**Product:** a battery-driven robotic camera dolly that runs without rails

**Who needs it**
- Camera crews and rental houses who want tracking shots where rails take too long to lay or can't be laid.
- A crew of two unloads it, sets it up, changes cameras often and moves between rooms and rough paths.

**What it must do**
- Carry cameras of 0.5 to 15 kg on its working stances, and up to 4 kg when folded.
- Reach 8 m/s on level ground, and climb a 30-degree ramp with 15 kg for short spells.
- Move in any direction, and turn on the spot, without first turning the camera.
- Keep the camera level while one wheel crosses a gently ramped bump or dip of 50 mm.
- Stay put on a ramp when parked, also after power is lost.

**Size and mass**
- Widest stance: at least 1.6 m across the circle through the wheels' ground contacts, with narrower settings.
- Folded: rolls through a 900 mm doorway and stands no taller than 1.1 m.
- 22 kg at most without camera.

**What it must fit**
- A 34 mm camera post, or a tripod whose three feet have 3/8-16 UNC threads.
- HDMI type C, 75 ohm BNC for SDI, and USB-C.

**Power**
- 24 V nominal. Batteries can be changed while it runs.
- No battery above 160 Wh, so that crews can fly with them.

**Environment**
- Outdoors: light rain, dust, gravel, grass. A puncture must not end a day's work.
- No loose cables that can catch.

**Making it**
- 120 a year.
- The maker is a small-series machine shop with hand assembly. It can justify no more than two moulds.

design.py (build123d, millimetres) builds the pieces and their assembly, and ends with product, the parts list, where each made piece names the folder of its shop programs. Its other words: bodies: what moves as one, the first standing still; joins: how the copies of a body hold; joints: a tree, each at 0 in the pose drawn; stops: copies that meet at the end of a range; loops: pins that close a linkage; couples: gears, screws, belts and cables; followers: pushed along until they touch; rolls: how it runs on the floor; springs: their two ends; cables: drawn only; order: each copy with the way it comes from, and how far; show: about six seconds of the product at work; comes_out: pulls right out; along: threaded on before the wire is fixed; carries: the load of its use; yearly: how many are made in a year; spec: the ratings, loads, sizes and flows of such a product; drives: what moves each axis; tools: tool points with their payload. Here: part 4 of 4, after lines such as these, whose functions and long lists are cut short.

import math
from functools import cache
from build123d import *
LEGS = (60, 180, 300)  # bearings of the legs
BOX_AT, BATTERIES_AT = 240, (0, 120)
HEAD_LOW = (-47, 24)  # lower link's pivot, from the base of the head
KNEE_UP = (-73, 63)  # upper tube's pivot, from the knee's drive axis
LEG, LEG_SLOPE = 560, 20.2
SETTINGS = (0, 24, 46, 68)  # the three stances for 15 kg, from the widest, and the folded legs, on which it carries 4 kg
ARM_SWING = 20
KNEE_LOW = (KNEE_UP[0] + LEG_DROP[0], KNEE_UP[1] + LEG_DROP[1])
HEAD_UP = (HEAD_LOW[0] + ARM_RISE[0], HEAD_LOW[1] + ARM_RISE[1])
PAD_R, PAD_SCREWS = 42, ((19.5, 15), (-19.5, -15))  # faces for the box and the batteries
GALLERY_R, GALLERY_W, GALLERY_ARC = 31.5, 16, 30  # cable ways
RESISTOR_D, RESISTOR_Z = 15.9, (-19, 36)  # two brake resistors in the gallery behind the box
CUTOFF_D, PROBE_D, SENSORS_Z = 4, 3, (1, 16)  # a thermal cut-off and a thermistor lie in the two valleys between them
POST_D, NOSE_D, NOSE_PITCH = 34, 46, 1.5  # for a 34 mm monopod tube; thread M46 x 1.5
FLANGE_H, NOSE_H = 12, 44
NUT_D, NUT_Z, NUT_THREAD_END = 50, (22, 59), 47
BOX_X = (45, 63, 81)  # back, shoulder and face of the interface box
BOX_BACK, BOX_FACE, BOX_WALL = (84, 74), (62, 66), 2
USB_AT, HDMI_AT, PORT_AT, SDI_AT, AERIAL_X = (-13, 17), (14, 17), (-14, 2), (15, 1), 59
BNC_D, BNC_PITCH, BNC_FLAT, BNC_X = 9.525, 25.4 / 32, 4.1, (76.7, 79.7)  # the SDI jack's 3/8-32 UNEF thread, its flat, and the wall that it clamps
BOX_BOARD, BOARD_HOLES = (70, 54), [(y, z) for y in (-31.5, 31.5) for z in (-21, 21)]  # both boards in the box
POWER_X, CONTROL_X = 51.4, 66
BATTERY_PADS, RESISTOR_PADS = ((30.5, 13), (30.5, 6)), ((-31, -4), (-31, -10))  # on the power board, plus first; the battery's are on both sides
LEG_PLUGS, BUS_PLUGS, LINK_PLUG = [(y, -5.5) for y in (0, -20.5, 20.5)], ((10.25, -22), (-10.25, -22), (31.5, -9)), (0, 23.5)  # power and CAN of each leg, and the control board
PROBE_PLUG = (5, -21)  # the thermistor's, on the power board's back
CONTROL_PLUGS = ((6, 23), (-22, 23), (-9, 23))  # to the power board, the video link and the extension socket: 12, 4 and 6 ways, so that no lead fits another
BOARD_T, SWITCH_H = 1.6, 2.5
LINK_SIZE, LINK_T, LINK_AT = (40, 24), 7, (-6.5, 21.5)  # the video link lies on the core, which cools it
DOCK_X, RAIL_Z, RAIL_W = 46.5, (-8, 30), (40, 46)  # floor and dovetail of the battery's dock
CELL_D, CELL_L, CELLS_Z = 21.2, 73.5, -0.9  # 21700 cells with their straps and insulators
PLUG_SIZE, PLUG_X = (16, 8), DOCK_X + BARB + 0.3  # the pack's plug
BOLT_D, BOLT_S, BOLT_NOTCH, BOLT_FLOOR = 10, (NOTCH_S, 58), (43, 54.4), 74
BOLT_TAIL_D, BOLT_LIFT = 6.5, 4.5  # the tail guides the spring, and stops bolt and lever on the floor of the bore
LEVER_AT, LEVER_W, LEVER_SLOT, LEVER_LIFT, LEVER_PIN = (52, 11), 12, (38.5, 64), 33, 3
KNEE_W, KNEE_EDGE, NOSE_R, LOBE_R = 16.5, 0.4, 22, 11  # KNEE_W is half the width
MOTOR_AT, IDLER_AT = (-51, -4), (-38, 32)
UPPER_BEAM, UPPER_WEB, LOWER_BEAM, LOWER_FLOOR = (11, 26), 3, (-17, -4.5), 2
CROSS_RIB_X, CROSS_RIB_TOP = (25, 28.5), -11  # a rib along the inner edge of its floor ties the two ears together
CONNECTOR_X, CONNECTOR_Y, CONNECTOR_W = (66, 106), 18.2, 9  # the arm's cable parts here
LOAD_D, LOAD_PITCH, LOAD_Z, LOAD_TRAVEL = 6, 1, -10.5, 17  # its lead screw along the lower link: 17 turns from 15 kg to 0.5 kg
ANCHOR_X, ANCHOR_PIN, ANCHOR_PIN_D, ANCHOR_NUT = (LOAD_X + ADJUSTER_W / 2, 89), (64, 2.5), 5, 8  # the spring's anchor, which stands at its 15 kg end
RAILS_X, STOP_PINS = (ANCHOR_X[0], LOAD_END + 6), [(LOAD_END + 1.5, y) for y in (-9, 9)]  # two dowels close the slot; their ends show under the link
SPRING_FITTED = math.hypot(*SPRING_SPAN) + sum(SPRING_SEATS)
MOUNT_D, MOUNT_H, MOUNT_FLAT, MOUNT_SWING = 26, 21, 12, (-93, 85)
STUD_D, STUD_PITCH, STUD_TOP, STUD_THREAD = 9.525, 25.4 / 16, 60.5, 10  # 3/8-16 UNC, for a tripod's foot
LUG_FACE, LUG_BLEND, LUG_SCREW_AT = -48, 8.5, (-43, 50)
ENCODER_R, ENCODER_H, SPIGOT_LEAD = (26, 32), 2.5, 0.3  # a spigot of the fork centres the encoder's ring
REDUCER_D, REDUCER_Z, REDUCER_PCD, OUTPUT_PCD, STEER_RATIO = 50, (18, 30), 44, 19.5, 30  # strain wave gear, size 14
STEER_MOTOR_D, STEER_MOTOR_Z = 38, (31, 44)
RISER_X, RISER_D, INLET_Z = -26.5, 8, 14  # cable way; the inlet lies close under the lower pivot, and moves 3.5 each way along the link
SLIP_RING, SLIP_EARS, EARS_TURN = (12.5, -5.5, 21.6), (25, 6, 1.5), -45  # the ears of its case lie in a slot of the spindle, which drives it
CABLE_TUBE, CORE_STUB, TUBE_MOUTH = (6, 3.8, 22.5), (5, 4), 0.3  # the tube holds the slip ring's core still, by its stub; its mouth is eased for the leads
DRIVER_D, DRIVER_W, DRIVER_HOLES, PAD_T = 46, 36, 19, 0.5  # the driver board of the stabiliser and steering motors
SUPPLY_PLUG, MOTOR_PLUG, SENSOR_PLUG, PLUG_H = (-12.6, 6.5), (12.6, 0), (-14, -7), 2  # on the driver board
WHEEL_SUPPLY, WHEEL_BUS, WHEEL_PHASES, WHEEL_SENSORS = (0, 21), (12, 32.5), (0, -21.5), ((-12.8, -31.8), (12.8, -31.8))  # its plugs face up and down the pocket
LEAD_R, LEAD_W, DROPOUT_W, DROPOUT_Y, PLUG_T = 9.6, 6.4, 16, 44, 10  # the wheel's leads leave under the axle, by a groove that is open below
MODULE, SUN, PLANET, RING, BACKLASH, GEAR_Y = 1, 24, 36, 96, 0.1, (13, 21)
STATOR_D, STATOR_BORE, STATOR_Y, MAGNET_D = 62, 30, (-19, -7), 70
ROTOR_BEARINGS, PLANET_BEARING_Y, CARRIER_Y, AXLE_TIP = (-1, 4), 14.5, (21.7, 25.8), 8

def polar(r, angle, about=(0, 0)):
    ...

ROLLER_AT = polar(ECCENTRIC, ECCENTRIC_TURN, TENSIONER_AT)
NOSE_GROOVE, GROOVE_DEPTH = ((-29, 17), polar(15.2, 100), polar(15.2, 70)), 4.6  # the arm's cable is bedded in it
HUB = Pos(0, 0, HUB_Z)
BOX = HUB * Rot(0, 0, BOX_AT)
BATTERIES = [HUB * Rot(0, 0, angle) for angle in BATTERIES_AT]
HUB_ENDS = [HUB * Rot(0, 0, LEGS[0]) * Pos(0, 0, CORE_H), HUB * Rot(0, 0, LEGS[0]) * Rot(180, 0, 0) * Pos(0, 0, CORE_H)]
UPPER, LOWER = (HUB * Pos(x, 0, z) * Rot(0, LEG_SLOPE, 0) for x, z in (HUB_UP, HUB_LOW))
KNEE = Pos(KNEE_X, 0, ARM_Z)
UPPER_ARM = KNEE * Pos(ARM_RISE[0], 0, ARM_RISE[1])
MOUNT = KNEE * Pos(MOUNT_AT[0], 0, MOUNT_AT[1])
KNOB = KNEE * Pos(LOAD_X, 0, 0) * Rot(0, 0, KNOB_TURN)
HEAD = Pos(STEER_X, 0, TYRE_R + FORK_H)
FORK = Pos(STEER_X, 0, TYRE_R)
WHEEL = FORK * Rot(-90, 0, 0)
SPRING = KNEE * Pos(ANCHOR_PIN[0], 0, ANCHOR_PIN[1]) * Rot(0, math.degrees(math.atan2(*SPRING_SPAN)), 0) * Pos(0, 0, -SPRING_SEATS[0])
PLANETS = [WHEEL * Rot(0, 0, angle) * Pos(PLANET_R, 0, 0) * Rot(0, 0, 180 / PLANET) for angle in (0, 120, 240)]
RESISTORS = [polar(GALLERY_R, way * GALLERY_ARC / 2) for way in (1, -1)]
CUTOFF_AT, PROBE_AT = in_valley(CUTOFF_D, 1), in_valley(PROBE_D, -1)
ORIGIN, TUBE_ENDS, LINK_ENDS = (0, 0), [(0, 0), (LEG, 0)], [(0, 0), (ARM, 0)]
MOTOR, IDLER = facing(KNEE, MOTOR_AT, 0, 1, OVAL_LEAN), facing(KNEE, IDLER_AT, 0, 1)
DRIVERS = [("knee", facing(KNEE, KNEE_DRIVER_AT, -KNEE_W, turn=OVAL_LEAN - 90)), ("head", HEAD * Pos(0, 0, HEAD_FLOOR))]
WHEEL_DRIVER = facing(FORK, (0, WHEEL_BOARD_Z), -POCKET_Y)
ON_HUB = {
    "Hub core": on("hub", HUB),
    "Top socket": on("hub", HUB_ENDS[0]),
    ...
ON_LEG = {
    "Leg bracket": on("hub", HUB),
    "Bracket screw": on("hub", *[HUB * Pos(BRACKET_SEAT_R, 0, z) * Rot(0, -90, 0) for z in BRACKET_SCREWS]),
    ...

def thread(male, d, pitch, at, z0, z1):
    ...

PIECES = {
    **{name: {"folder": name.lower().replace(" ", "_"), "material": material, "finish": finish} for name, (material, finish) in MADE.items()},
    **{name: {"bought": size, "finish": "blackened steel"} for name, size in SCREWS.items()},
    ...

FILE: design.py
PIECES["Top socket"]["threads"] = PIECES["Bottom socket"]["threads"] = [thread(True, NOSE_D, NOSE_PITCH, ORIGIN, FLANGE_H + 4, NOSE_H)]
PIECES["Collar nut"]["threads"] = [thread(False, NOSE_D, NOSE_PITCH, ORIGIN, NUT_Z[0], NUT_THREAD_END)]
PIECES["Mount stud"]["threads"] = [thread(True, STUD_D, STUD_PITCH, ORIGIN, STUD_TOP - STUD_THREAD, STUD_TOP)]
PIECES["Spring anchor"]["threads"] = [{"male": False, "d": LOAD_D, "pitch": LOAD_PITCH, "from": [ANCHOR_X[1] - ANCHOR_NUT, 0, LOAD_Z], "to": [ANCHOR_X[1], 0, LOAD_Z]}]

X, Y, Z = (1, 0, 0), (0, 1, 0), (0, 0, 1)
BACK, LEFT, DOWN = (-1, 0, 0), (0, -1, 0), (0, 0, -1)


def point(frame, *at):
    return [round(v, 3) for v in (frame * Pos(*at or (0, 0, 0))).position]


def direction(frame, way):
    return [round(v, 6) for v in (frame * Pos(*way)).position - frame.position]


def put(copies, frame=None, way=None, travel=30):
    step = {"put": [copies] if isinstance(copies, str) else copies}
    return {**step, "from": direction(frame, way), "travel": travel} if way else step


def group(name, *steps):
    return {"group": name, "steps": list(steps)}


def cable(d, *stations):
    """A cable through (body, point) stations; at each it runs from the one before to the one after."""
    spots = [Vector(at) for _, at in stations]
    unit = lambda a, b: (b - a).normalized() if (b - a).length else Vector()
    ways = [(unit(spots[max(k - 1, 0)], p) + unit(p, spots[min(k + 1, len(spots) - 1)])).normalized() for k, p in enumerate(spots)]
    return {"d": d, "finish": "black rubber", "through": [[body, at, [round(v, 3) for v in way]] for (body, at), way in zip(stations, ways)]}


def trunk(lead, window, lane, end):
    """From the power board along lead, through the window of the box at (y, z), and round the cable ring at (r, z) to the bearing end."""
    start = BOX_AT + math.copysign(26, end - BOX_AT)
    steps = max(1, round(abs(end - start) / 20))
    ring = [point(HUB, *polar(lane[0], start + (end - start) * k / steps), lane[1]) for k in range(steps + 1)]
    box = [point(BOX, *at) for at in (*lead, (BOX_X[0] + 1, *window), (PAD_R - 1, *window))]
    return [("hub", at) for at in box + ring]


class Leg:
    """Names, joints, joins, cables and order of assembly of one of the three legs."""

    def __init__(self, number):
        self.number, self.turn = number, Rot(0, 0, LEGS[number - 1])

    def __call__(self, name, k=0):
        return f"{name}-{(self.number - 1) * len(ON_LEG[name]) + k + 1}"

    def all(self, name, *picked):
        return [self(name, k) for k in picked or range(len(ON_LEG[name]))]

    def named(self, word):
        return word if word == "hub" else f"{word} {self.number}"

    def at(self, frame, *at):
        return point(self.turn * frame, *at)

    def put(self, copies, way=None, travel=30, frame=Location()):
        return put(copies, self.turn * frame, way, travel)

    def pair(self, name, *picked, travel=30):
        """Two steps: copies that alternate between the sides go in from +y and from -y."""
        copies = self.all(name, *picked)
        return [self.put(copies[::2], Y, travel), self.put(copies[1::2], LEFT, travel)]

    def bearing(self, name, k, way, travel=20):
        return self.put([self(f"{name} bearing inner ring", k), self(f"{name} bearing outer ring", k)], way, travel)

    def group(self, name, *steps):
        return group(self.named(name), *steps)

    def fit(self, name, way, travel, frame=Location()):
        return self.put("@" + self.named(name), way, travel, frame)

    def joint(self, name, kind, base, moves, frame, at, axis, span=None, **more):
        joint = {"name": self.named(name), "type": kind, "on": self.named(base), "moves": self.named(moves),
                 "at": self.at(frame, at[0], 0, at[1]), "axis": direction(self.turn * frame, axis), **more}
        return {**joint, "range": list(span)} if span else joint

    def joints(self):
        fold, swing, unlocked = SETTINGS[-1], (-ARM_SWING, ARM_SWING), {self.named("lock lever"): LEVER_LIFT}
        return [
            self.joint("fold", "hinge", "hub", "upper tube", UPPER, ORIGIN, Y, (0, fold), after=unlocked, lifted=True, holds_by=[self("Lock bolt"), self("Leg bracket")]),
            self.joint("stay", "hinge", "hub", "lower tube", LOWER, ORIGIN, Y),
            self.joint("knee", "hinge", "upper tube", "knee", KNEE, KNEE_UP, Y),
            self.joint("lock lever", "hinge", "upper tube", "lock lever", UPPER, LEVER_AT, LEFT, (0, LEVER_LIFT), holds_by="hand"),
            self.joint("lock bolt", "slide", "upper tube", "lock bolt", UPPER, (40, 0), X, (0, BOLT_LIFT)),
            self.joint("mount", "hinge", "knee", "mount", MOUNT, ORIGIN, LEFT, MOUNT_SWING, holds_by=[self("Mount clevis"), self("Knee motor half")]),
            self.joint("mount knob", "hinge", "mount", "mount knob", MOUNT, (0, 18), Z),
            self.joint("suspension", "hinge", "knee", "lower link", KNEE, ORIGIN, LEFT, swing),
            self.joint("upper link", "hinge", "knee", "upper link", UPPER_ARM, ORIGIN, LEFT),
            self.joint("head pivot", "hinge", "lower link", "head", HEAD, HEAD_LOW, LEFT),
            self.joint("idler", "hinge", "knee", "idler", KNEE, IDLER_AT, LEFT),
            self.joint("roller", "hinge", "knee", "roller", KNEE, ROLLER_AT, LEFT),
            self.joint("stabiliser rotor", "hinge", "knee", "stabiliser rotor", KNEE, MOTOR_AT, LEFT),
            self.joint("load knob", "hinge", "lower link", "load knob", KNOB, (0, LOWER_BEAM[0] + 1.5), DOWN, (0, 360 * LOAD_TRAVEL / LOAD_PITCH)),
            self.joint("load screw", "hinge", "lower link", "load screw", KNEE, (ANCHOR_X[0] - 3, LOAD_Z), BACK),
            self.joint("anchor", "slide", "lower link", "anchor", KNEE, (sum(ANCHOR_X) / 2, LOAD_Z), X, (0, LOAD_TRAVEL)),
            self.joint("steering", "hinge", "head", "fork", HEAD, (0, 9), Z),
            self.joint("steering rotor", "hinge", "head", "steering rotor", HEAD, (0, STEER_MOTOR_Z[1]), Z),
            self.joint("wheel", "hinge", "fork", "wheel", FORK, ORIGIN, Y),
            self.joint("wheel rotor", "hinge", "fork", "wheel rotor", WHEEL, (0, ROTOR_BEARINGS[1]), Z),
            *[self.joint(f"planet {k}", "hinge", "fork", f"planet {k}", place, (0, sum(GEAR_Y) / 2), Z) for k, place in zip("abc", PLANETS)],
        ]

    def loops(self):
        return [{"between": [self.named(a), self.named(b)], "at": self.at(frame, x, 0, z), "axis": direction(self.turn, Y)}
                for a, b, frame, (x, z) in (("lower tube", "knee", KNEE, KNEE_LOW), ("upper link", "head", HEAD, HEAD_UP))]

    def couples(self):
        couple = lambda follows, drive, a, b, **more: {"follows": self.named(follows), "drive": self.named(drive), "between": [a, b], **more}
        return [
            couple("idler", "suspension", self("Pinion shaft"), self("Arm pulley"), belt=self("Second belt")),
            couple("roller", "idler", self("Tensioner roller"), self("Pinion shaft"), belt=self("Second belt"), crossed=True),
            couple("stabiliser rotor", "idler", self("Motor pulley"), self("Idler pulley"), belt=self("First belt")),
            couple("load screw", "load knob", self("Load screw"), self("Adjuster shaft"), ratio=1, unit=True),
            couple("anchor", "load screw", self("Spring anchor"), self("Load screw"), ratio=LOAD_PITCH / 360),
            couple("steering rotor", "steering", self("Wave generator"), self("Flexspline"), ratio=-STEER_RATIO, unit=True),
            *[couple(f"planet {k}", "wheel", self("Planet gear", n), self("Ring gear"), ratio=RING / PLANET) for n, k in enumerate("abc")],
            couple("wheel rotor", "planet a", self("Sun gear"), self("Planet gear"), ratio=-PLANET / SUN),
        ]

    def stops(self):
        return [{"joint": self.named(joint), "at": at, "between": [self(a), self(b)]} for joint, at, a, b in (
            ("fold", 0, "Lock fitting", "Leg bracket"), ("fold", SETTINGS[-1], "Lock fitting", "Leg bracket"), ("lock lever", 0, "Lock lever", "Lock fitting"),
            ("lock bolt", BOLT_LIFT, "Lock bolt", "Lock fitting"), ("suspension", -ARM_SWING, "Steering head", "Bump stop"), ("suspension", ARM_SWING, "Steering head", "Bump stop"),
            ("anchor", 0, "Spring anchor", "Adjuster case"), ("anchor", LOAD_TRAVEL, "Spring anchor", "Stop pin"))]

    def springs(self):
        return [{"copy": self("Arm spring"), "from": [self.named("anchor"), self.at(SPRING)], "to": [self.named("upper link"), self.at(SPRING, 0, 0, SPRING_FITTED)]},
                {"copy": self("Lock spring"), "from": [self.named("lock bolt"), self.at(UPPER, BOLT_S[1], 0, 0)],
                 "to": [self.named("upper tube"), self.at(UPPER, BOLT_FLOOR, 0, 0)]}]

    def drives(self):
        return [{"joint": self.named(joint), "by": [self(f"{motor} stator"), self(f"{motor} rotor")], "rated": rated, "peak": peak, "speed": speed}
                for joint, motor, rated, peak, speed in (("suspension", "Stabiliser", 4.2, 8, 600), ("steering", "Steering", 4, 9, 360), ("wheel", "Wheel", 1.55, 7, 4380))]

    def joins(self):
        halves, n = self.all("Knee motor half") + self.all("Knee driver half"), self
        seats = {  # what each bearing's inner and outer ring sits on and in
            "Drive": [(n("Drive flange", k), halves[k]) for k in range(2)],
            "Idler": [(n("Pinion shaft"), half) for half in halves],
            "Steering": [(n("Spindle"), n("Bearing carrier"))] * 2,
            "Shaft": [(n("Rotor shaft"), n("Steering head"))],
            "Wheel": [(n("Planet carrier"), n("Wheel cover")), (n("Stator carrier"), n("Wheel cover", 1))],
            "Rotor": [(n("Axle"), n("Rotor cup"))] * 2,
            "Planet": [(n("Planet pin", k), n("Planet gear", k)) for k in range(3)]}
        rings = [(n(f"{name} bearing {ring} ring", k), seat) for name, pairs in seats.items() for k, two in enumerate(pairs) for ring, seat in zip(("inner", "outer"), two)]
        # The pinion shaft and the drive flanges slide into their bearings, so that the knee opens for a new belt.
        # The steering rotor hangs from its one bearing, so both of these rings are bonded.
        bonded = [pair for pair in rings if pair[1] in seats["Shaft"][0]]
        pressed = [pair for pair in rings if pair not in bonded and pair[1] not in (n("Pinion shaft"), *n.all("Drive flange"))]
        pressed += [(n("Cable bush", k), n("Lower fitting", k)) for k in range(2)] + [(n("Knee bush"), halves[1])]
        pressed += [(bush, n("Leg bracket") if k < 4 else halves[k % 2] if k < 10 else n("Steering head")) for k, bush in enumerate(n.all("Leg bush"))]
        pressed += [(pin, n("Lock fitting")) for pin in n.all("Lever pin")]
        pressed += [(dowel, halves[0]) for dowel in n.all("Knee dowel")] + [(pin, n("Planet carrier")) for pin in n.all("Planet pin")]
        pressed += [(pin, n("Lower link")) for pin in n.all("Stop pin")] + [(dowel, n("Spindle")) for dowel in n.all("Spindle dowel")]
        pressed += [(n(a), n(b)) for a, b in (
            ("Anchor pin", "Spring anchor"), ("Axle", "Stator carrier"), ("Sun gear", "Rotor cup"), ("Ring gear", "Rim"), ("Inlet grommet", "Steering head"))]
        pressed += [(n("Tyre"), n("Rim"))]
        # Round seats take a retaining compound that lets go under a puller, the leg's tubes epoxy; silicone seals the cable tube in its keyway.
        glued = bonded + [(n(a), n(b)) for a, b in (
            ("Motor pulley", "Stabiliser rotor"), ("Idler pulley", "Pinion shaft"), ("Wave generator", "Rotor shaft"),
            ("Upper tube", "Lock fitting"), ("Upper tube", "Knee fitting"), ("Encoder magnet", "Pinion shaft"), ("Arm encoder", "Knee driver half"),
            ("Mount knob", "Mount stud"), ("Steering stator", "Steering head"), ("Steering rotor", "Rotor shaft"),
            ("Slip ring core", "Cable tube"), ("Steering encoder", "Steering head"), ("Encoder ring", "Fork"), ("Wheel stator", "Stator carrier"),
            ("Wheel rotor", "Rotor cup"), ("Wheel encoder", "Stator carrier"), ("Wheel encoder ring", "Rotor cup"), ("Lead seal", "Stator carrier"), ("Arm connector", "Lower link"),
            ("Dropout plug", "Fork"), ("Cable tube", "Steering head"))]
        glued += [pair for k in range(2) for pair in ((n("Lower tube"), n("Lower fitting", k)), (n("Bump stop", k), n("Lower link")))]
        glued += [pair for k in range(2) for pair in ((n("Cover plate", k), n("Knee cover", k)), (n("Fork panel", k), n("Fork")))]
        return [[*pair, "press"] for pair in pressed] + [[*pair, "glue"] for pair in glued]

    def wheel_steps(self):
        n = self
        return [
            n.group("rotor", n.put(n("Rotor cup")), n.put([n("Wheel encoder ring"), n("Wheel rotor")], LEFT), n.bearing("Rotor", 0, Y), n.bearing("Rotor", 1, Y), n.put(n("Sun gear"), Y)),
            *[n.group(f"planet gear {name}", n.put(n("Planet gear", k)), n.bearing("Planet", k, LEFT)) for k, name in enumerate("abc")],
            n.group("planets", n.put(n("Planet carrier")), n.put(n.all("Planet pin"), LEFT), *[n.fit(f"planet gear {name}", LEFT, 20) for name in "abc"]),
            n.group("tyred rim", n.put(n("Rim")), n.put(n("Ring gear"), Y), n.put(n("Tyre"), Y, 60)),
            n.group("gear cover", n.put(n("Wheel cover")), n.bearing("Wheel", 0, LEFT)),
            n.group("motor cover", n.put(n("Wheel cover", 1)), n.bearing("Wheel", 1, Y)),
            n.group("hub motor", n.put(n("Stator carrier")), n.put([n("Wheel stator"), n("Wheel encoder")], Y), n.put(n("Lead seal"), DOWN),
                    n.fit("rotor", Y, 30), n.put(n("Axle"), Y, 40), n.fit("planets", Y, 30), n.fit("tyred rim", Y, 70), n.fit("gear cover", Y, 25), n.fit("motor cover", LEFT, 25),
                    n.put(n.all("Wheel screw")[:6], Y), n.put(n.all("Wheel screw")[6:], LEFT))]

    def driver_steps(self, k, way):
        return [self.put(self("Thermal pad", k), way), self.put(self("Driver board", k), way)]

    def head_steps(self):
        n = self
        return [
            n.group("motor shaft", n.put(n("Rotor shaft")), n.put(n("Steering rotor"), Z)),
            n.group("slip ring", n.put([n("Slip ring case"), n("Slip ring core")]), n.put(n("Cable tube"), Z)),
            n.group("pinned spindle", n.put(n("Spindle")), n.put(n.all("Spindle dowel"), Z)),
            # The spindle is pressed into the lower bearing while a tube backs its inner ring; the upper one is pressed by both rings, with spindle and carrier on the anvil.
            n.group("carrier", n.put(n("Bearing carrier")), n.bearing("Steering", 0, DOWN), n.fit("pinned spindle", DOWN, 30), n.put(n("Bearing spacer"), Z), n.bearing("Steering", 1, Z)),
            n.group("bare fork", n.put(n("Fork")), n.put(n("Encoder ring"), Z), n.put(n("Steering seal"), Z)),
            n.group("steered wheel", n.put(n("Steering head")), *n.pair("Leg bush", 10, 11, 12, 13), *n.pair("Lug screw"), n.put(n("Inlet grommet"), BACK),
                    n.bearing("Shaft", 0, DOWN, 60), n.put(n("Steering stator"), DOWN, 60), n.fit("motor shaft", DOWN, 60),
                    n.put([n("Circular spline"), n("Flexspline"), n("Wave generator")], DOWN, 40), n.fit("carrier", DOWN, 30), n.put(n.all("Head screw"), Z, 70),
                    n.put(n.all("Spindle screw"), DOWN), n.put(n("Steering encoder"), DOWN), n.fit("slip ring", DOWN, 65),
                    *n.driver_steps(1, Z), n.put(n("Lid gasket"), Z), n.put(n("Head lid"), Z), n.put(n.all("Lid washer"), Z), n.put(n.all("Lid screw"), Z),
                    n.fit("bare fork", DOWN, 30), n.put(n.all("Fork screw"), DOWN, 160), n.fit("hub motor", DOWN, 150), *n.pair("Axle screw"), n.put(n("Dropout plug"), DOWN, 20),
                    n.put(n("Wheel pad"), LEFT), n.put(n("Wheel board"), LEFT), n.put(n.all("Board screw", 2, 3), LEFT), *n.pair("Fork panel"))]

    def knee_steps(self):
        n, screws = self, self.all("Cover screw")
        half = lambda k, out, back: [n.bearing("Drive", k, out), n.bearing("Idler", k, back), n.put(n.all("Leg bush", 4 + k, 6 + k, 8 + k), out)]
        return [
            n.group("driver side", n.put(n("Knee driver half")), *half(1, LEFT, Y), n.put(n("Knee bush"), LEFT)),
            n.group("tripod mount", n.put(n("Mount clevis")), n.put(n("Mount stud"), DOWN, 80), n.put(n("Mount knob"), Z, 50)),
            n.group("sprung link", n.put(n("Lower link")), n.put([*n.all("Bump stop"), n("Arm connector")], Z), n.put([n("Adjuster case"), n("Adjuster shaft"), n("Load screw")], Z, 50),
                    n.put(n.all("Adjuster screw"), DOWN), n.put(n("Load knob"), DOWN), n.put(n("Knob screw"), X, 20, KNOB),
                    {**n.put(n("Spring anchor")), "path": [direction(n.turn, way) for way in ((RAILS_X[1] + 2 - ANCHOR_X[0], 0, 0), (0, 0, 40))]},
                    n.put(n.all("Stop pin"), Z), n.put(n("Arm spring"), Z, 40, SPRING), n.put(n("Anchor pin"), Y, 40)),
            n.group("first stage", n.put(n("First belt")), n.put(n("Idler pulley"), Y),
                    {**n.put(n("Motor pulley")), "path": [direction(n.turn * MOTOR, way) for way in ((9, 0, 0), (0, 0, 30))]}),
            n.group("arm", n.put(n("Knee motor half")), *half(0, Y, LEFT), n.put(n.all("Knee dowel"), LEFT),
                    n.put([n("Stabiliser stator"), n("Stabiliser rotor")], LEFT, 40), n.put(n.all("Motor screw"), Y),
                    n.put([n("Pinion shaft"), n("Tensioner shaft")], LEFT, 40), n.put([n("Arm pulley"), n("Tensioner roller")], LEFT), n.put(n("Second belt"), LEFT),
                    n.fit("driver side", LEFT, 30), n.put([*n.all("Knee screw"), screws[4], n("Tensioner screw")], Y), n.fit("first stage", Y, 30),
                    n.put(n("Encoder magnet"), LEFT), n.put(n("Arm encoder"), LEFT), *n.driver_steps(0, LEFT), n.put(n.all("Board screw", 0, 1), LEFT),
                    *n.pair("Cover gasket"), *n.pair("Knee cover"), n.put(screws[:2], Y), n.put(screws[2:4], LEFT), *n.pair("Cover plate"),
                    n.put(n("Mount pin"), Y, 45), n.fit("tripod mount", Z, 30), *n.pair("Mount screw"),
                    n.fit("sprung link", X, 60), *n.pair("Drive flange", travel=40), n.put(screws[5::2], Y), n.put(screws[6::2], LEFT),
                    n.fit("steered wheel", X, 50), n.put(n("Head pin"), Y, 60), n.put(n("Spring pin"), Y, 40), *n.pair("Eye spacer"),
                    n.put(n("Upper link"), Z, 50), n.put(n.all("Arm pin"), Y, 50), *n.pair("Pivot screw", *range(8, 14)), *n.pair("Spring pin screw"))]

    def steps(self):
        n = self
        return [
            *n.wheel_steps(), *n.head_steps(), *n.knee_steps(),
            n.group("upper member", n.put(n("Lock fitting")), n.put(n("Lock spring"), BACK, 100, UPPER), n.put(n("Lock bolt"), BACK, 80, UPPER),
                    n.put(n("Lock lever"), Z, 30, UPPER), n.put(n.all("Lever pin"), Y, 40), n.put(n("Upper tube"), X, 40, UPPER), n.put(n("Knee fitting"), X, 40, UPPER)),
            n.group("lower member", n.put(n("Lower fitting")), n.put(n("Lower tube"), X, 30, LOWER), n.put(n("Lower fitting", 1), X, 30, LOWER),
                    n.put(n("Cable bush"), BACK, 45, LOWER), n.put(n("Cable bush", 1), X, 45, LOWER)),
            n.group("leg", n.put(n("Leg bracket")), *n.pair("Leg bush", 0, 1, 2, 3),
                    n.fit("upper member", X, 50, UPPER), n.fit("lower member", X, 40, LOWER), n.put(n.all("Leg pin", 0, 1), Y, 40), *n.pair("Pivot screw", 0, 1, 4, 5),
                    n.fit("arm", X, 50, UPPER), n.put(n.all("Leg pin", 2, 3), Y, 40), *n.pair("Pivot screw", 2, 3, 6, 7))]

    def cables(self):
        run = lambda body, frame, *spots: [(self.named(body), self.at(frame, *at)) for at in spots]
        knee, head, fork = (place * Pos(0, 0, PAD_T + BOARD_T) for place in (*(place for _, place in DRIVERS), WHEEL_DRIVER))
        (y, z), (lane, end) = LEG_PLUGS[self.number - 1], (((33.1, -32.6), 410), ((37.9, -34.3), 190), ((37.9, -34.3), 290))[self.number - 1]
        top, window = POWER_X + BOARD_T + 2.6, (0.27 * y, -31.5)
        lead = [(top, y, z - 14), (top, 0.9 * y, -27), (POWER_X - 1, 0.45 * y, window[1])]
        supply, motor, sensors = ((*at, PLUG_H) for at in (SUPPLY_PLUG, MOTOR_PLUG, SENSOR_PLUG))
        groove, floor, link = GROOVE_DEPTH / 2 - KNEE_W, LOWER_BEAM[0] + LOWER_FLOOR + 2.3, LOWER_BEAM[0] + LOWER_FLOOR + CONNECTOR_W / 2
        duct = lambda x: run("fork", FORK, (x, -8, 118), (x, -22, 118.4), (x, -33, 110.6), (x, -44, 101))
        axle = lambda x, z: run("fork", FORK, (x, -46, z + 4), (x, -41, z), (x, -33, z), (x, -26, z))
        # The arm's cable is of fine-stranded silicone wires in a braided sleeve, bedded in the knee's groove and held by the connector and the head's grommet.
        # Between these it lies free in two loops, 88 long across the link before the knee and 78 long before the head, which bend to a radius of 15 at the least.
        return [
            cable(5, *trunk(lead, window, lane, end), *run("hub", HUB, (44, 0, -37.5), (54, 0, -38.8)),
                  *run("lower tube", LOWER, (14, 0, -4.5), (24, 0, 0), (60, 0, 0), (LEG - 60, 0, 0), (LEG - 24, 0, 0), (LEG - 14, 0, -5)),
                  *run("knee", KNEE, (-103, 0, 12), (-93, 0, 9.5), (-82, 0, 20), (-68, 0, 21), (-57, -3, 27.5), (-46, -9, 43.5), (-45, -16.5, 46.5), (-43, -24, 42), (-43, -25, 32)),
                  *run("knee", knee, (-7, 19, 6.5), supply)),
            cable(3, *run("knee", knee, motor, (9, 14, 5.5)), *run("knee", KNEE, (-47, -23.5, 31), (-48, -22, 40), (-49.3, -16, 44), (-53, -7, 40.5), (-60, 5, 26), (-58, 10.5, 16))),
            cable(1.5, *run("knee", knee, sensors, (-9, 6, 3)), *run("knee", KNEE, (-49, -21, 33), (-50, -20, 45), (-49, -15, 48.5), (-52, -3, 45), (-62, 9, 27), (-61, 10.5, 15))),
            cable(1.5, *run("knee", knee, sensors, (-5, 4, 5)), *run("knee", KNEE, (-41.5, -22.5, 22), (IDLER_AT[0], -22, IDLER_AT[1] - 3))),
            cable(4.5, *run("knee", knee, supply, (0, 12, 5.5)), *run("knee", KNEE, (-32, -19.5, 17), *[(x, groove, z) for x, z in NOSE_GROOVE], (17, -15, 8.5), (24.5, -13, -0.5)),
                  *run("lower link", KNEE, (29.5, -2, CROSS_RIB_TOP + 3), (35, 8.5, floor + 1.5), (44, 16.5, -12.3), (56, CONNECTOR_Y, -11), (CONNECTOR_X[0], CONNECTOR_Y, link))),
            cable(4.5, *run("lower link", KNEE, (CONNECTOR_X[1], CONNECTOR_Y, link), (116, 17, -11), (127, 8.5, -11.5), (137, -1, -11.5), (147, -3.5, -11.5)),
                  *run("head", HEAD, (-62, -0.5, INLET_Z - 0.7), (LUG_FACE, 0, INLET_Z), (-32, 0, INLET_Z), (-28.5, 0, INLET_Z + 1.5), (-27.8, 0, INLET_Z + 6.5),
                       (-27.8, 0, 50), (-25.5, 0, 57.5)), *run("head", head, (-20, 3.5, 3.5), supply)),
            cable(2.5, *run("head", head, motor, (2, 1, 3.6), (-15, 1, 4.5)), *run("head", HEAD, (-21, 3, 57.5), (-20, 2.3, 53.5), (-14.5, 0.8, 51), (-14.5, 0.8, STEER_MOTOR_Z[1]))),
            cable(1.5, *run("head", head, sensors, (-19, -5, 3)), *run("head", HEAD, (-21.5, -3, 57), (-19, -2.6, 53), (-14.5, -1.3, 51), (-14.5, -1.3, STEER_MOTOR_Z[1]))),
            cable(1.5, *run("head", head, sensors, (-19, -6.5, 3)), *run("head", HEAD, (-23, -3, 58), (-26, -2.8, 50), (-26.5, -2.8, 12), (-27, -2.8, ENCODER_H))),
            cable(3.3, *run("head", head, supply, (-17, 0, 4.5)), *run("head", HEAD, (-21, -0.3, 57.5), (-19, -0.3, 53.3), (-3, 0, 53.3), (-0.5, 0, 52.4), (0, 0, 49),
                                                                     (0, 0, CABLE_TUBE[2] + CORE_STUB[1]))),
            cable(3.5, *run("fork", HEAD, (-0.9, 0, SLIP_RING[1])), *duct(-0.9), *run("fork", fork, (0, 43, 2.6), (WHEEL_SUPPLY[0], WHEEL_SUPPLY[1] + 12, 2.6))),
            cable(1.5, *run("fork", HEAD, (1.8, 0, SLIP_RING[1])), *duct(1.8), *run("fork", fork, (10, 42, 2), (WHEEL_BUS[0], WHEEL_BUS[1] + 2, 1.5))),
            cable(3.4, *run("fork", fork, (WHEEL_PHASES[0], WHEEL_PHASES[1] - 12, 2.6), (0, -46, 2.6)), *axle(0, -10.3), *run("fork", FORK, (0, -23, -14), (0, -23, -23))),
            cable(1.2, *run("fork", fork, (*WHEEL_SENSORS[0], 1.5), (-11, -44, 1.5)), *axle(-0.8, -8), *run("fork", FORK, (-2.4, -23, -13), (-3, -23, -23))),
            cable(1.2, *run("fork", fork, (*WHEEL_SENSORS[1], 1.5), (11, -44, 1.5)), *axle(0.8, -8), *run("fork", FORK, (0, -20, -LEAD_R), (0, STATOR_Y[1], -LEAD_R))),
        ]


THREE = [Leg(number) for number in (1, 2, 3)]


def numbered(name, *picked):
    return [f"{name}-{k + 1}" for k in picked or range(len(ON_HUB[name]))]

def bodies():
    found = {"hub": []}
    for name, seats in ON_HUB.items():
        for copy, (body, _) in zip(numbered(name), seats):
            found.setdefault(body, []).append(copy)
    for leg in THREE:
        for name, seats in ON_LEG.items():
            for copy, (body, _) in zip(leg.all(name), seats):
                found.setdefault(leg.named(body), []).append(copy)
    return found


PORTS = ("USB socket", "HDMI socket", "Extension socket")


def hub_steps():
    steps = [put("Hub core-1")]
    for leg in THREE:
        steps += [*leg.steps(), leg.fit("leg", X, 40), leg.put(leg.all("Bracket screw"), BACK, 100)]
    steps += [group("brake", put(numbered("Brake resistor")), put("Thermal cut-off-1", BOX, X), put("Brake thermistor-1", BOX, BACK)), put("@brake", HUB, Z, 60)]
    for k, end in enumerate(HUB_ENDS):
        steps += [put(("Top socket-1", "Bottom socket-1")[k], end, Z), put(numbered("Socket screw")[3 * k:3 * k + 3], end, Z, 55),
                  group(f"collet {k + 1}", put(numbered("Collet", k)), put(numbered("Collet liner", k), end, Z)), put(f"@collet {k + 1}", end, Z),
                  group(f"collar {k + 1}", put(numbered("Collar nut", k)), put(numbered("Collar grip", k), end, Z, 55)), put(f"@collar {k + 1}", end, Z, 50)]
    steps += [put("Loop grip-1", HUB, Z), *[put(numbered("Grip screw", k), HUB * Rot(0, 0, leg), X) for k, leg in enumerate(LEGS[1:])]]
    screws = numbered("Box screw")
    steps += [put("Box base-1", BOX, X), put(numbered("Pad screw", 0, 1), BOX, X, 40), put("Video transmitter-1", BOX, X), put("Power board-1", BOX, X),
              put(numbered("Board spacer"), BOX, X), put("Control board-1", BOX, X), put(numbered("Stack screw"), BOX, X), put("Box gasket-1", BOX, X, 40),
              group("box front", put("Box cover-1"), put("SDI socket-1", BOX, X), put("SDI nut-1", BOX, BACK, 40),
                    put([f"{name}-1" for name in (*PORTS, "Key strip", "Light guide")], BOX, BACK, 60), put("Key frame-1", BOX, BACK, 60),
                    put(numbered("Frame screw"), BOX, BACK, 40), put("Aerial-1", BOX, Z, 45)),
              put("@box front", BOX, X, 50), put(screws[:2], BOX, Z, 10), put(screws[2:], BOX, DOWN, 10)]
    for k, pad in enumerate(BATTERIES):
        steps += [put(numbered("Battery dock", k), pad, X), put(numbered("Pad screw", 2 + 2 * k, 3 + 2 * k), pad, X), put(numbered("Battery socket", k), pad, X),
                  group(f"battery {k + 1}", put(numbered("Battery case", k)), put(numbered("Battery cells", k), pad, Y, 80), put(numbered("Battery lid", k), pad, Y),
                        put(numbered("Battery plug", k), pad, BACK)), put(f"@battery {k + 1}", pad, Z, 80)]
    return steps


def hub_joins():
    glued = [(f"{name}-1", "Box cover-1") for name in (*PORTS, "Light guide", "Aerial")]
    glued += [(copy, "Hub core-1") for copy in ("Video transmitter-1", *numbered("Brake resistor"))]  # with heat-conducting silicone
    glued += [(sensor, copy) for sensor in ("Thermal cut-off-1", "Brake thermistor-1") for copy in numbered("Brake resistor")]
    glued += [(f"{a}-{k}", f"{b}-{k}") for k in (1, 2) for a, b in (("Collar grip", "Collar nut"), ("Battery lid", "Battery case"), ("Battery cells", "Battery case"),
                                                                    ("Battery plug", "Battery case"), ("Battery socket", "Battery dock"), ("Collet liner", "Collet"))]
    return [[*pair, "glue"] for pair in glued] + [[f"Battery case-{k}", f"Battery dock-{k}", "snap"] for k in (1, 2)]


def hub_cables():
    box = lambda *spots: [("hub", point(BOX, *at)) for at in spots]
    power, control, behind, sockets = POWER_X + BOARD_T + PLUG_H, CONTROL_X + BOARD_T + PLUG_H, POWER_X - 3.4, BOX_X[2] - 8
    over = BOX_BOARD[1] / 2 + 3  # leads pass over the tops of the boards
    bridge = lambda y: ((control, y, over - 2), (control - 3, y, over + 0.5), (CONTROL_X - 7, y, over))
    into_link = lambda y: ((power, y, over), (PAD_R + LINK_T, y, over + 2))
    found = []
    for pad, way, end in zip(BATTERIES, (1, -1), (345, 135)):  # the batteries' wires are soldered in from behind
        for (y, z), lane, r, across in zip(BATTERY_PADS, (13, 9.8), (35.6, 32.4), (1.6, -1.6)):
            lead = [(POWER_X, way * y, z), (behind, way * (y + 2 * across), z - 5), (behind, way * (lane + 14), -11), (behind, way * lane, -23)]
            found.append(cable(3, *trunk(lead, (way * lane, -26), (r, -26.5), end), *[("hub", point(pad, x, way * across, z)) for x, z in (
                (GALLERY_R + across, -22), (GALLERY_R + 2, -15), (PAD_R - 3, -12), (DOCK_X - 0.5, -12))]))
    # The resistors lie in parallel: plus reaches their tops through the cut-off, and the chopper switches their feet.
    (foot, top), (low, high), cutoff = RESISTOR_Z, SENSORS_Z, CUTOFF_AT[0]
    ends = ([(cutoff + 1.5, 0.3, foot - 2), (cutoff + 0.8, 0, -8), (cutoff, 0, low)], [(PAD_R - 7, -2.5, -25.5), (*RESISTORS[1], foot)])
    for (y, z), lane, end in zip(RESISTOR_PADS, (1.3, -1.3), ends):
        found.append(cable(2.4, *box((POWER_X, y, z), (behind - 1.5, y + 6, z - 2), (behind - 1.5, lane - 4, -20), (BOX_X[0], lane, -26), (PAD_R - 4, lane, -26), *end)))
    found += [cable(1.5, *box((*RESISTORS[1], foot), (RESISTORS[1][0] - 1.5, 0, foot - 3), (*RESISTORS[0], foot)))]
    found += [cable(1.5, *box((cutoff, way * 0.8, high), (cutoff + 0.5, way * 0.9, top - 10), (cutoff, way * 2.6, top - 3))) for way in (1, -1)]
    found += [cable(1.2, *box((*PROBE_AT, low), (*PROBE_AT, foot), (PROBE_AT[0] + 3, 2.5, -24.5), (GALLERY_R + 4, 4.5, -27), (BOX_X[0] + 1, PROBE_PLUG[0], -27.5),
                              (POWER_X - 1.5, PROBE_PLUG[0], PROBE_PLUG[1] - 2.5)))]
    valley = CELLS_Z + CELL_D / 2
    in_pack = ((PLUG_X + 1.7, 2.5, RAIL_Z[0] + PLUG_SIZE[1]), (50.5, 3.6, 4), (52.6, 8.5, 8.6), (55.4, 16, valley), (56, 26, valley), (57.6, 31, valley))
    found += [cable(3, *[("hub", point(pad, x, way * y, z)) for x, y, z in in_pack]) for pad in BATTERIES for way in (1, -1)]
    to_power, to_link, to_port = ((control, y, z + 2) for y, z in CONTROL_PLUGS)
    found += [cable(3.5, *box(to_power, *bridge(to_power[1]), (power + 1, LINK_PLUG[0], over), (power, LINK_PLUG[0], LINK_PLUG[1] + 2))),
              cable(2, *box(to_link, *bridge(to_link[1]), *into_link(to_link[1]))),
              cable(2, *box((sockets, *PORT_AT), (sockets - 1.5, -7, 10), (control + 2, -6, 22), to_port)),
              cable(1.5, *box(*into_link(-6)[::-1], *[(CONTROL_X - 4, -4, z) for z in (24, 16, -16, -24)], (AERIAL_X + 2, 0, BOX_WALL + 3 - BOX_BACK[1] / 2)))]
    return found + [cable(2, *box((x, *at), (sockets - 2, y, at[1] + 6), *bridge(y), *into_link(y)))
                    for x, at, y in ((sockets, USB_AT, -15), (sockets, HDMI_AT, 12), (BNC_X[0] - 5, (SDI_AT[0] - 3, SDI_AT[1]), 9))]


def each(**moves):
    """The same move on all three legs; a tuple gives each leg its own value."""
    return {leg.named(joint): value[k] if isinstance(value, tuple) else value for joint, value in moves.items() for k, leg in enumerate(THREE)}


product = {
    "name": "Three-wheeled robotic camera dolly",
    "yearly": 120,
    "pieces": PIECES,
    "bodies": bodies(),
    "joins": hub_joins() + [join for leg in THREE for join in leg.joins()],
    "joints": [joint for leg in THREE for joint in leg.joints()]
    + [{"name": name, "type": "screw", "on": "hub", "moves": name, "at": point(end, 0, 0, NOSE_H), "axis": direction(end, Z), "pitch": NOSE_PITCH,
        "range": [0, 360 * (NOSE_H - NUT_Z[0] + 1) / NOSE_PITCH], "comes_out": True} for name, end in zip(("top collar", "bottom collar"), HUB_ENDS)],
    "loops": [loop for leg in THREE for loop in leg.loops()],
    "couples": [couple for leg in THREE for couple in leg.couples()],
    "followers": [{"joint": leg.named("lock bolt"), "between": [leg("Lock bolt"), leg("Lock lever")], "toward": -1} for leg in THREE],
    "stops": [stop for leg in THREE for stop in leg.stops()],
    "springs": [spring for leg in THREE for spring in leg.springs()],
    "drives": [drive for leg in THREE for drive in leg.drives()],
    "tools": [{"on": "Top socket-1", "at": point(HUB_ENDS[0], 0, 0, NOSE_H), "payload_kg": 15}],
    "carries": [{"on": ["Top socket-1"], "newtons": 150}],
    # Rails. 22.2 V (25.2 V full), 30 A from each battery: through its connector, two 2.5 mm2 wires, a 30 A fuse and an ideal diode with soft start on the power board.
    # So neither pack charges the other, and an empty dock is dead. The processor reads each pack and the bus by a divider of its own:
    # on one pack, or on two that differ by over 0.3 V, it halves the peak, and it parks the wheels before the last pack cuts out.
    # Motor bus, 22.2 V, 25 A at top speed and 43 A peak: the ideal diodes' MOSFETs switch it.
    # Braking goes back into the packs, through a second ideal diode for each that faces the other way: 180 W (3.8 A a pack) down 7 degrees at top speed, 14 A a pack for a stop.
    # The processor turns it on only while the drives generate, and only for a pack that is under 24.8 V and within 0.3 V of the fuller one.
    # What full packs can't take, a chopper dumps above 27.5 V into the two resistors: 690 W for a stop (1.1 kJ, 30 K), 50 W for long. Their thermistor, on a 1.2 mm lead,
    # slows the dolly from 110 C; a divider shows the processor a chopper that sticks or an open branch, and it opens the bus; behind both stands the 157 C cut-off.
    # Each leg, 8.3 A at top speed and 14.3 A peak (the controller's limit): a 15 A fuse, an XT30 plug and a 5 mm trunk of 1.5 mm2 with the CAN pair, which has its own plug.
    # A splice at the knee's board feeds it and the 4.5 mm cable of 1 mm2 to the arm's connector, and one at the head's board feeds the slip ring; the cables meet in the plugs
    # 5 V, 1 A: the power board's step-down converter, through a 3.5 mm lead of 12 ways to the control board, its gyro, keys and lamps, and the switched video link.
    # 12 V for the gates, 5 V and 3.3 V: made on each driver and wheel board. All boards have a conformal coat, and each processor a resonator that clocks its CAN within 0.3%.
    # Stabiliser motor, 3.3 A rated and 6 A peak: the knee's driver board, 3 mm lead. Its Hall sensors and the arm encoder: the same board, a 1.5 mm lead each.
    # Steering motor, 6 A peak: the head's driver board, 2.5 mm lead. Its Hall sensors and the ring encoder: the same board, a 1.5 mm lead each.
    # Wheel motor, 6.1 A rated and 28 A peak in its phases, which is 10 A at most from the bus and through the 16 A slip ring: the wheel board, MR30 plug, 3.4 mm lead.
    # Its Hall sensors and its encoder: the same board, a 1.2 mm lead each. The peak climbs a ramp of 30 degrees with 15 kg; the rated torque holds 7 degrees.
    # Stop key: it sets a latch on the control board that only the power key clears. The wheels brake, and steer to point at the hub, where the dolly cannot roll;
    # after 3 s the latch opens the bus without the processor. A wheel board that loses its supply or its orders shorts its motor's phases, which brakes the wheel.
    "cables": hub_cables() + [wire for leg in THREE for wire in leg.cables()],
    "order": hub_steps(),
    "rolls": {"along": [-1, 0, 0], "wheels": [[leg.named("wheel"), leg("Tyre")] for leg in THREE]},
    "show": [
        {"move": each(steering=(-60, 0, 60)), "seconds": 0.8},
        *[{"move": {"roll": 165 * k, **each(suspension=lift)}, "seconds": 0.7, "steady": True}
          for k, lift in enumerate(((0, ARM_SWING, 0), 0, (ARM_SWING, 0, ARM_SWING), 0), 1)],
        {"move": {"roll": 0}, "seconds": 1.4},
        {"move": each(steering=90), "seconds": 1.2},
    ],
    "spec": {"grams": 17000, "volts": 24, "use": "outdoor",
             "work": [{"drive": "load knob 1", "by": "hand", "out": "anchor 1", "travel": LOAD_TRAVEL}]},
}
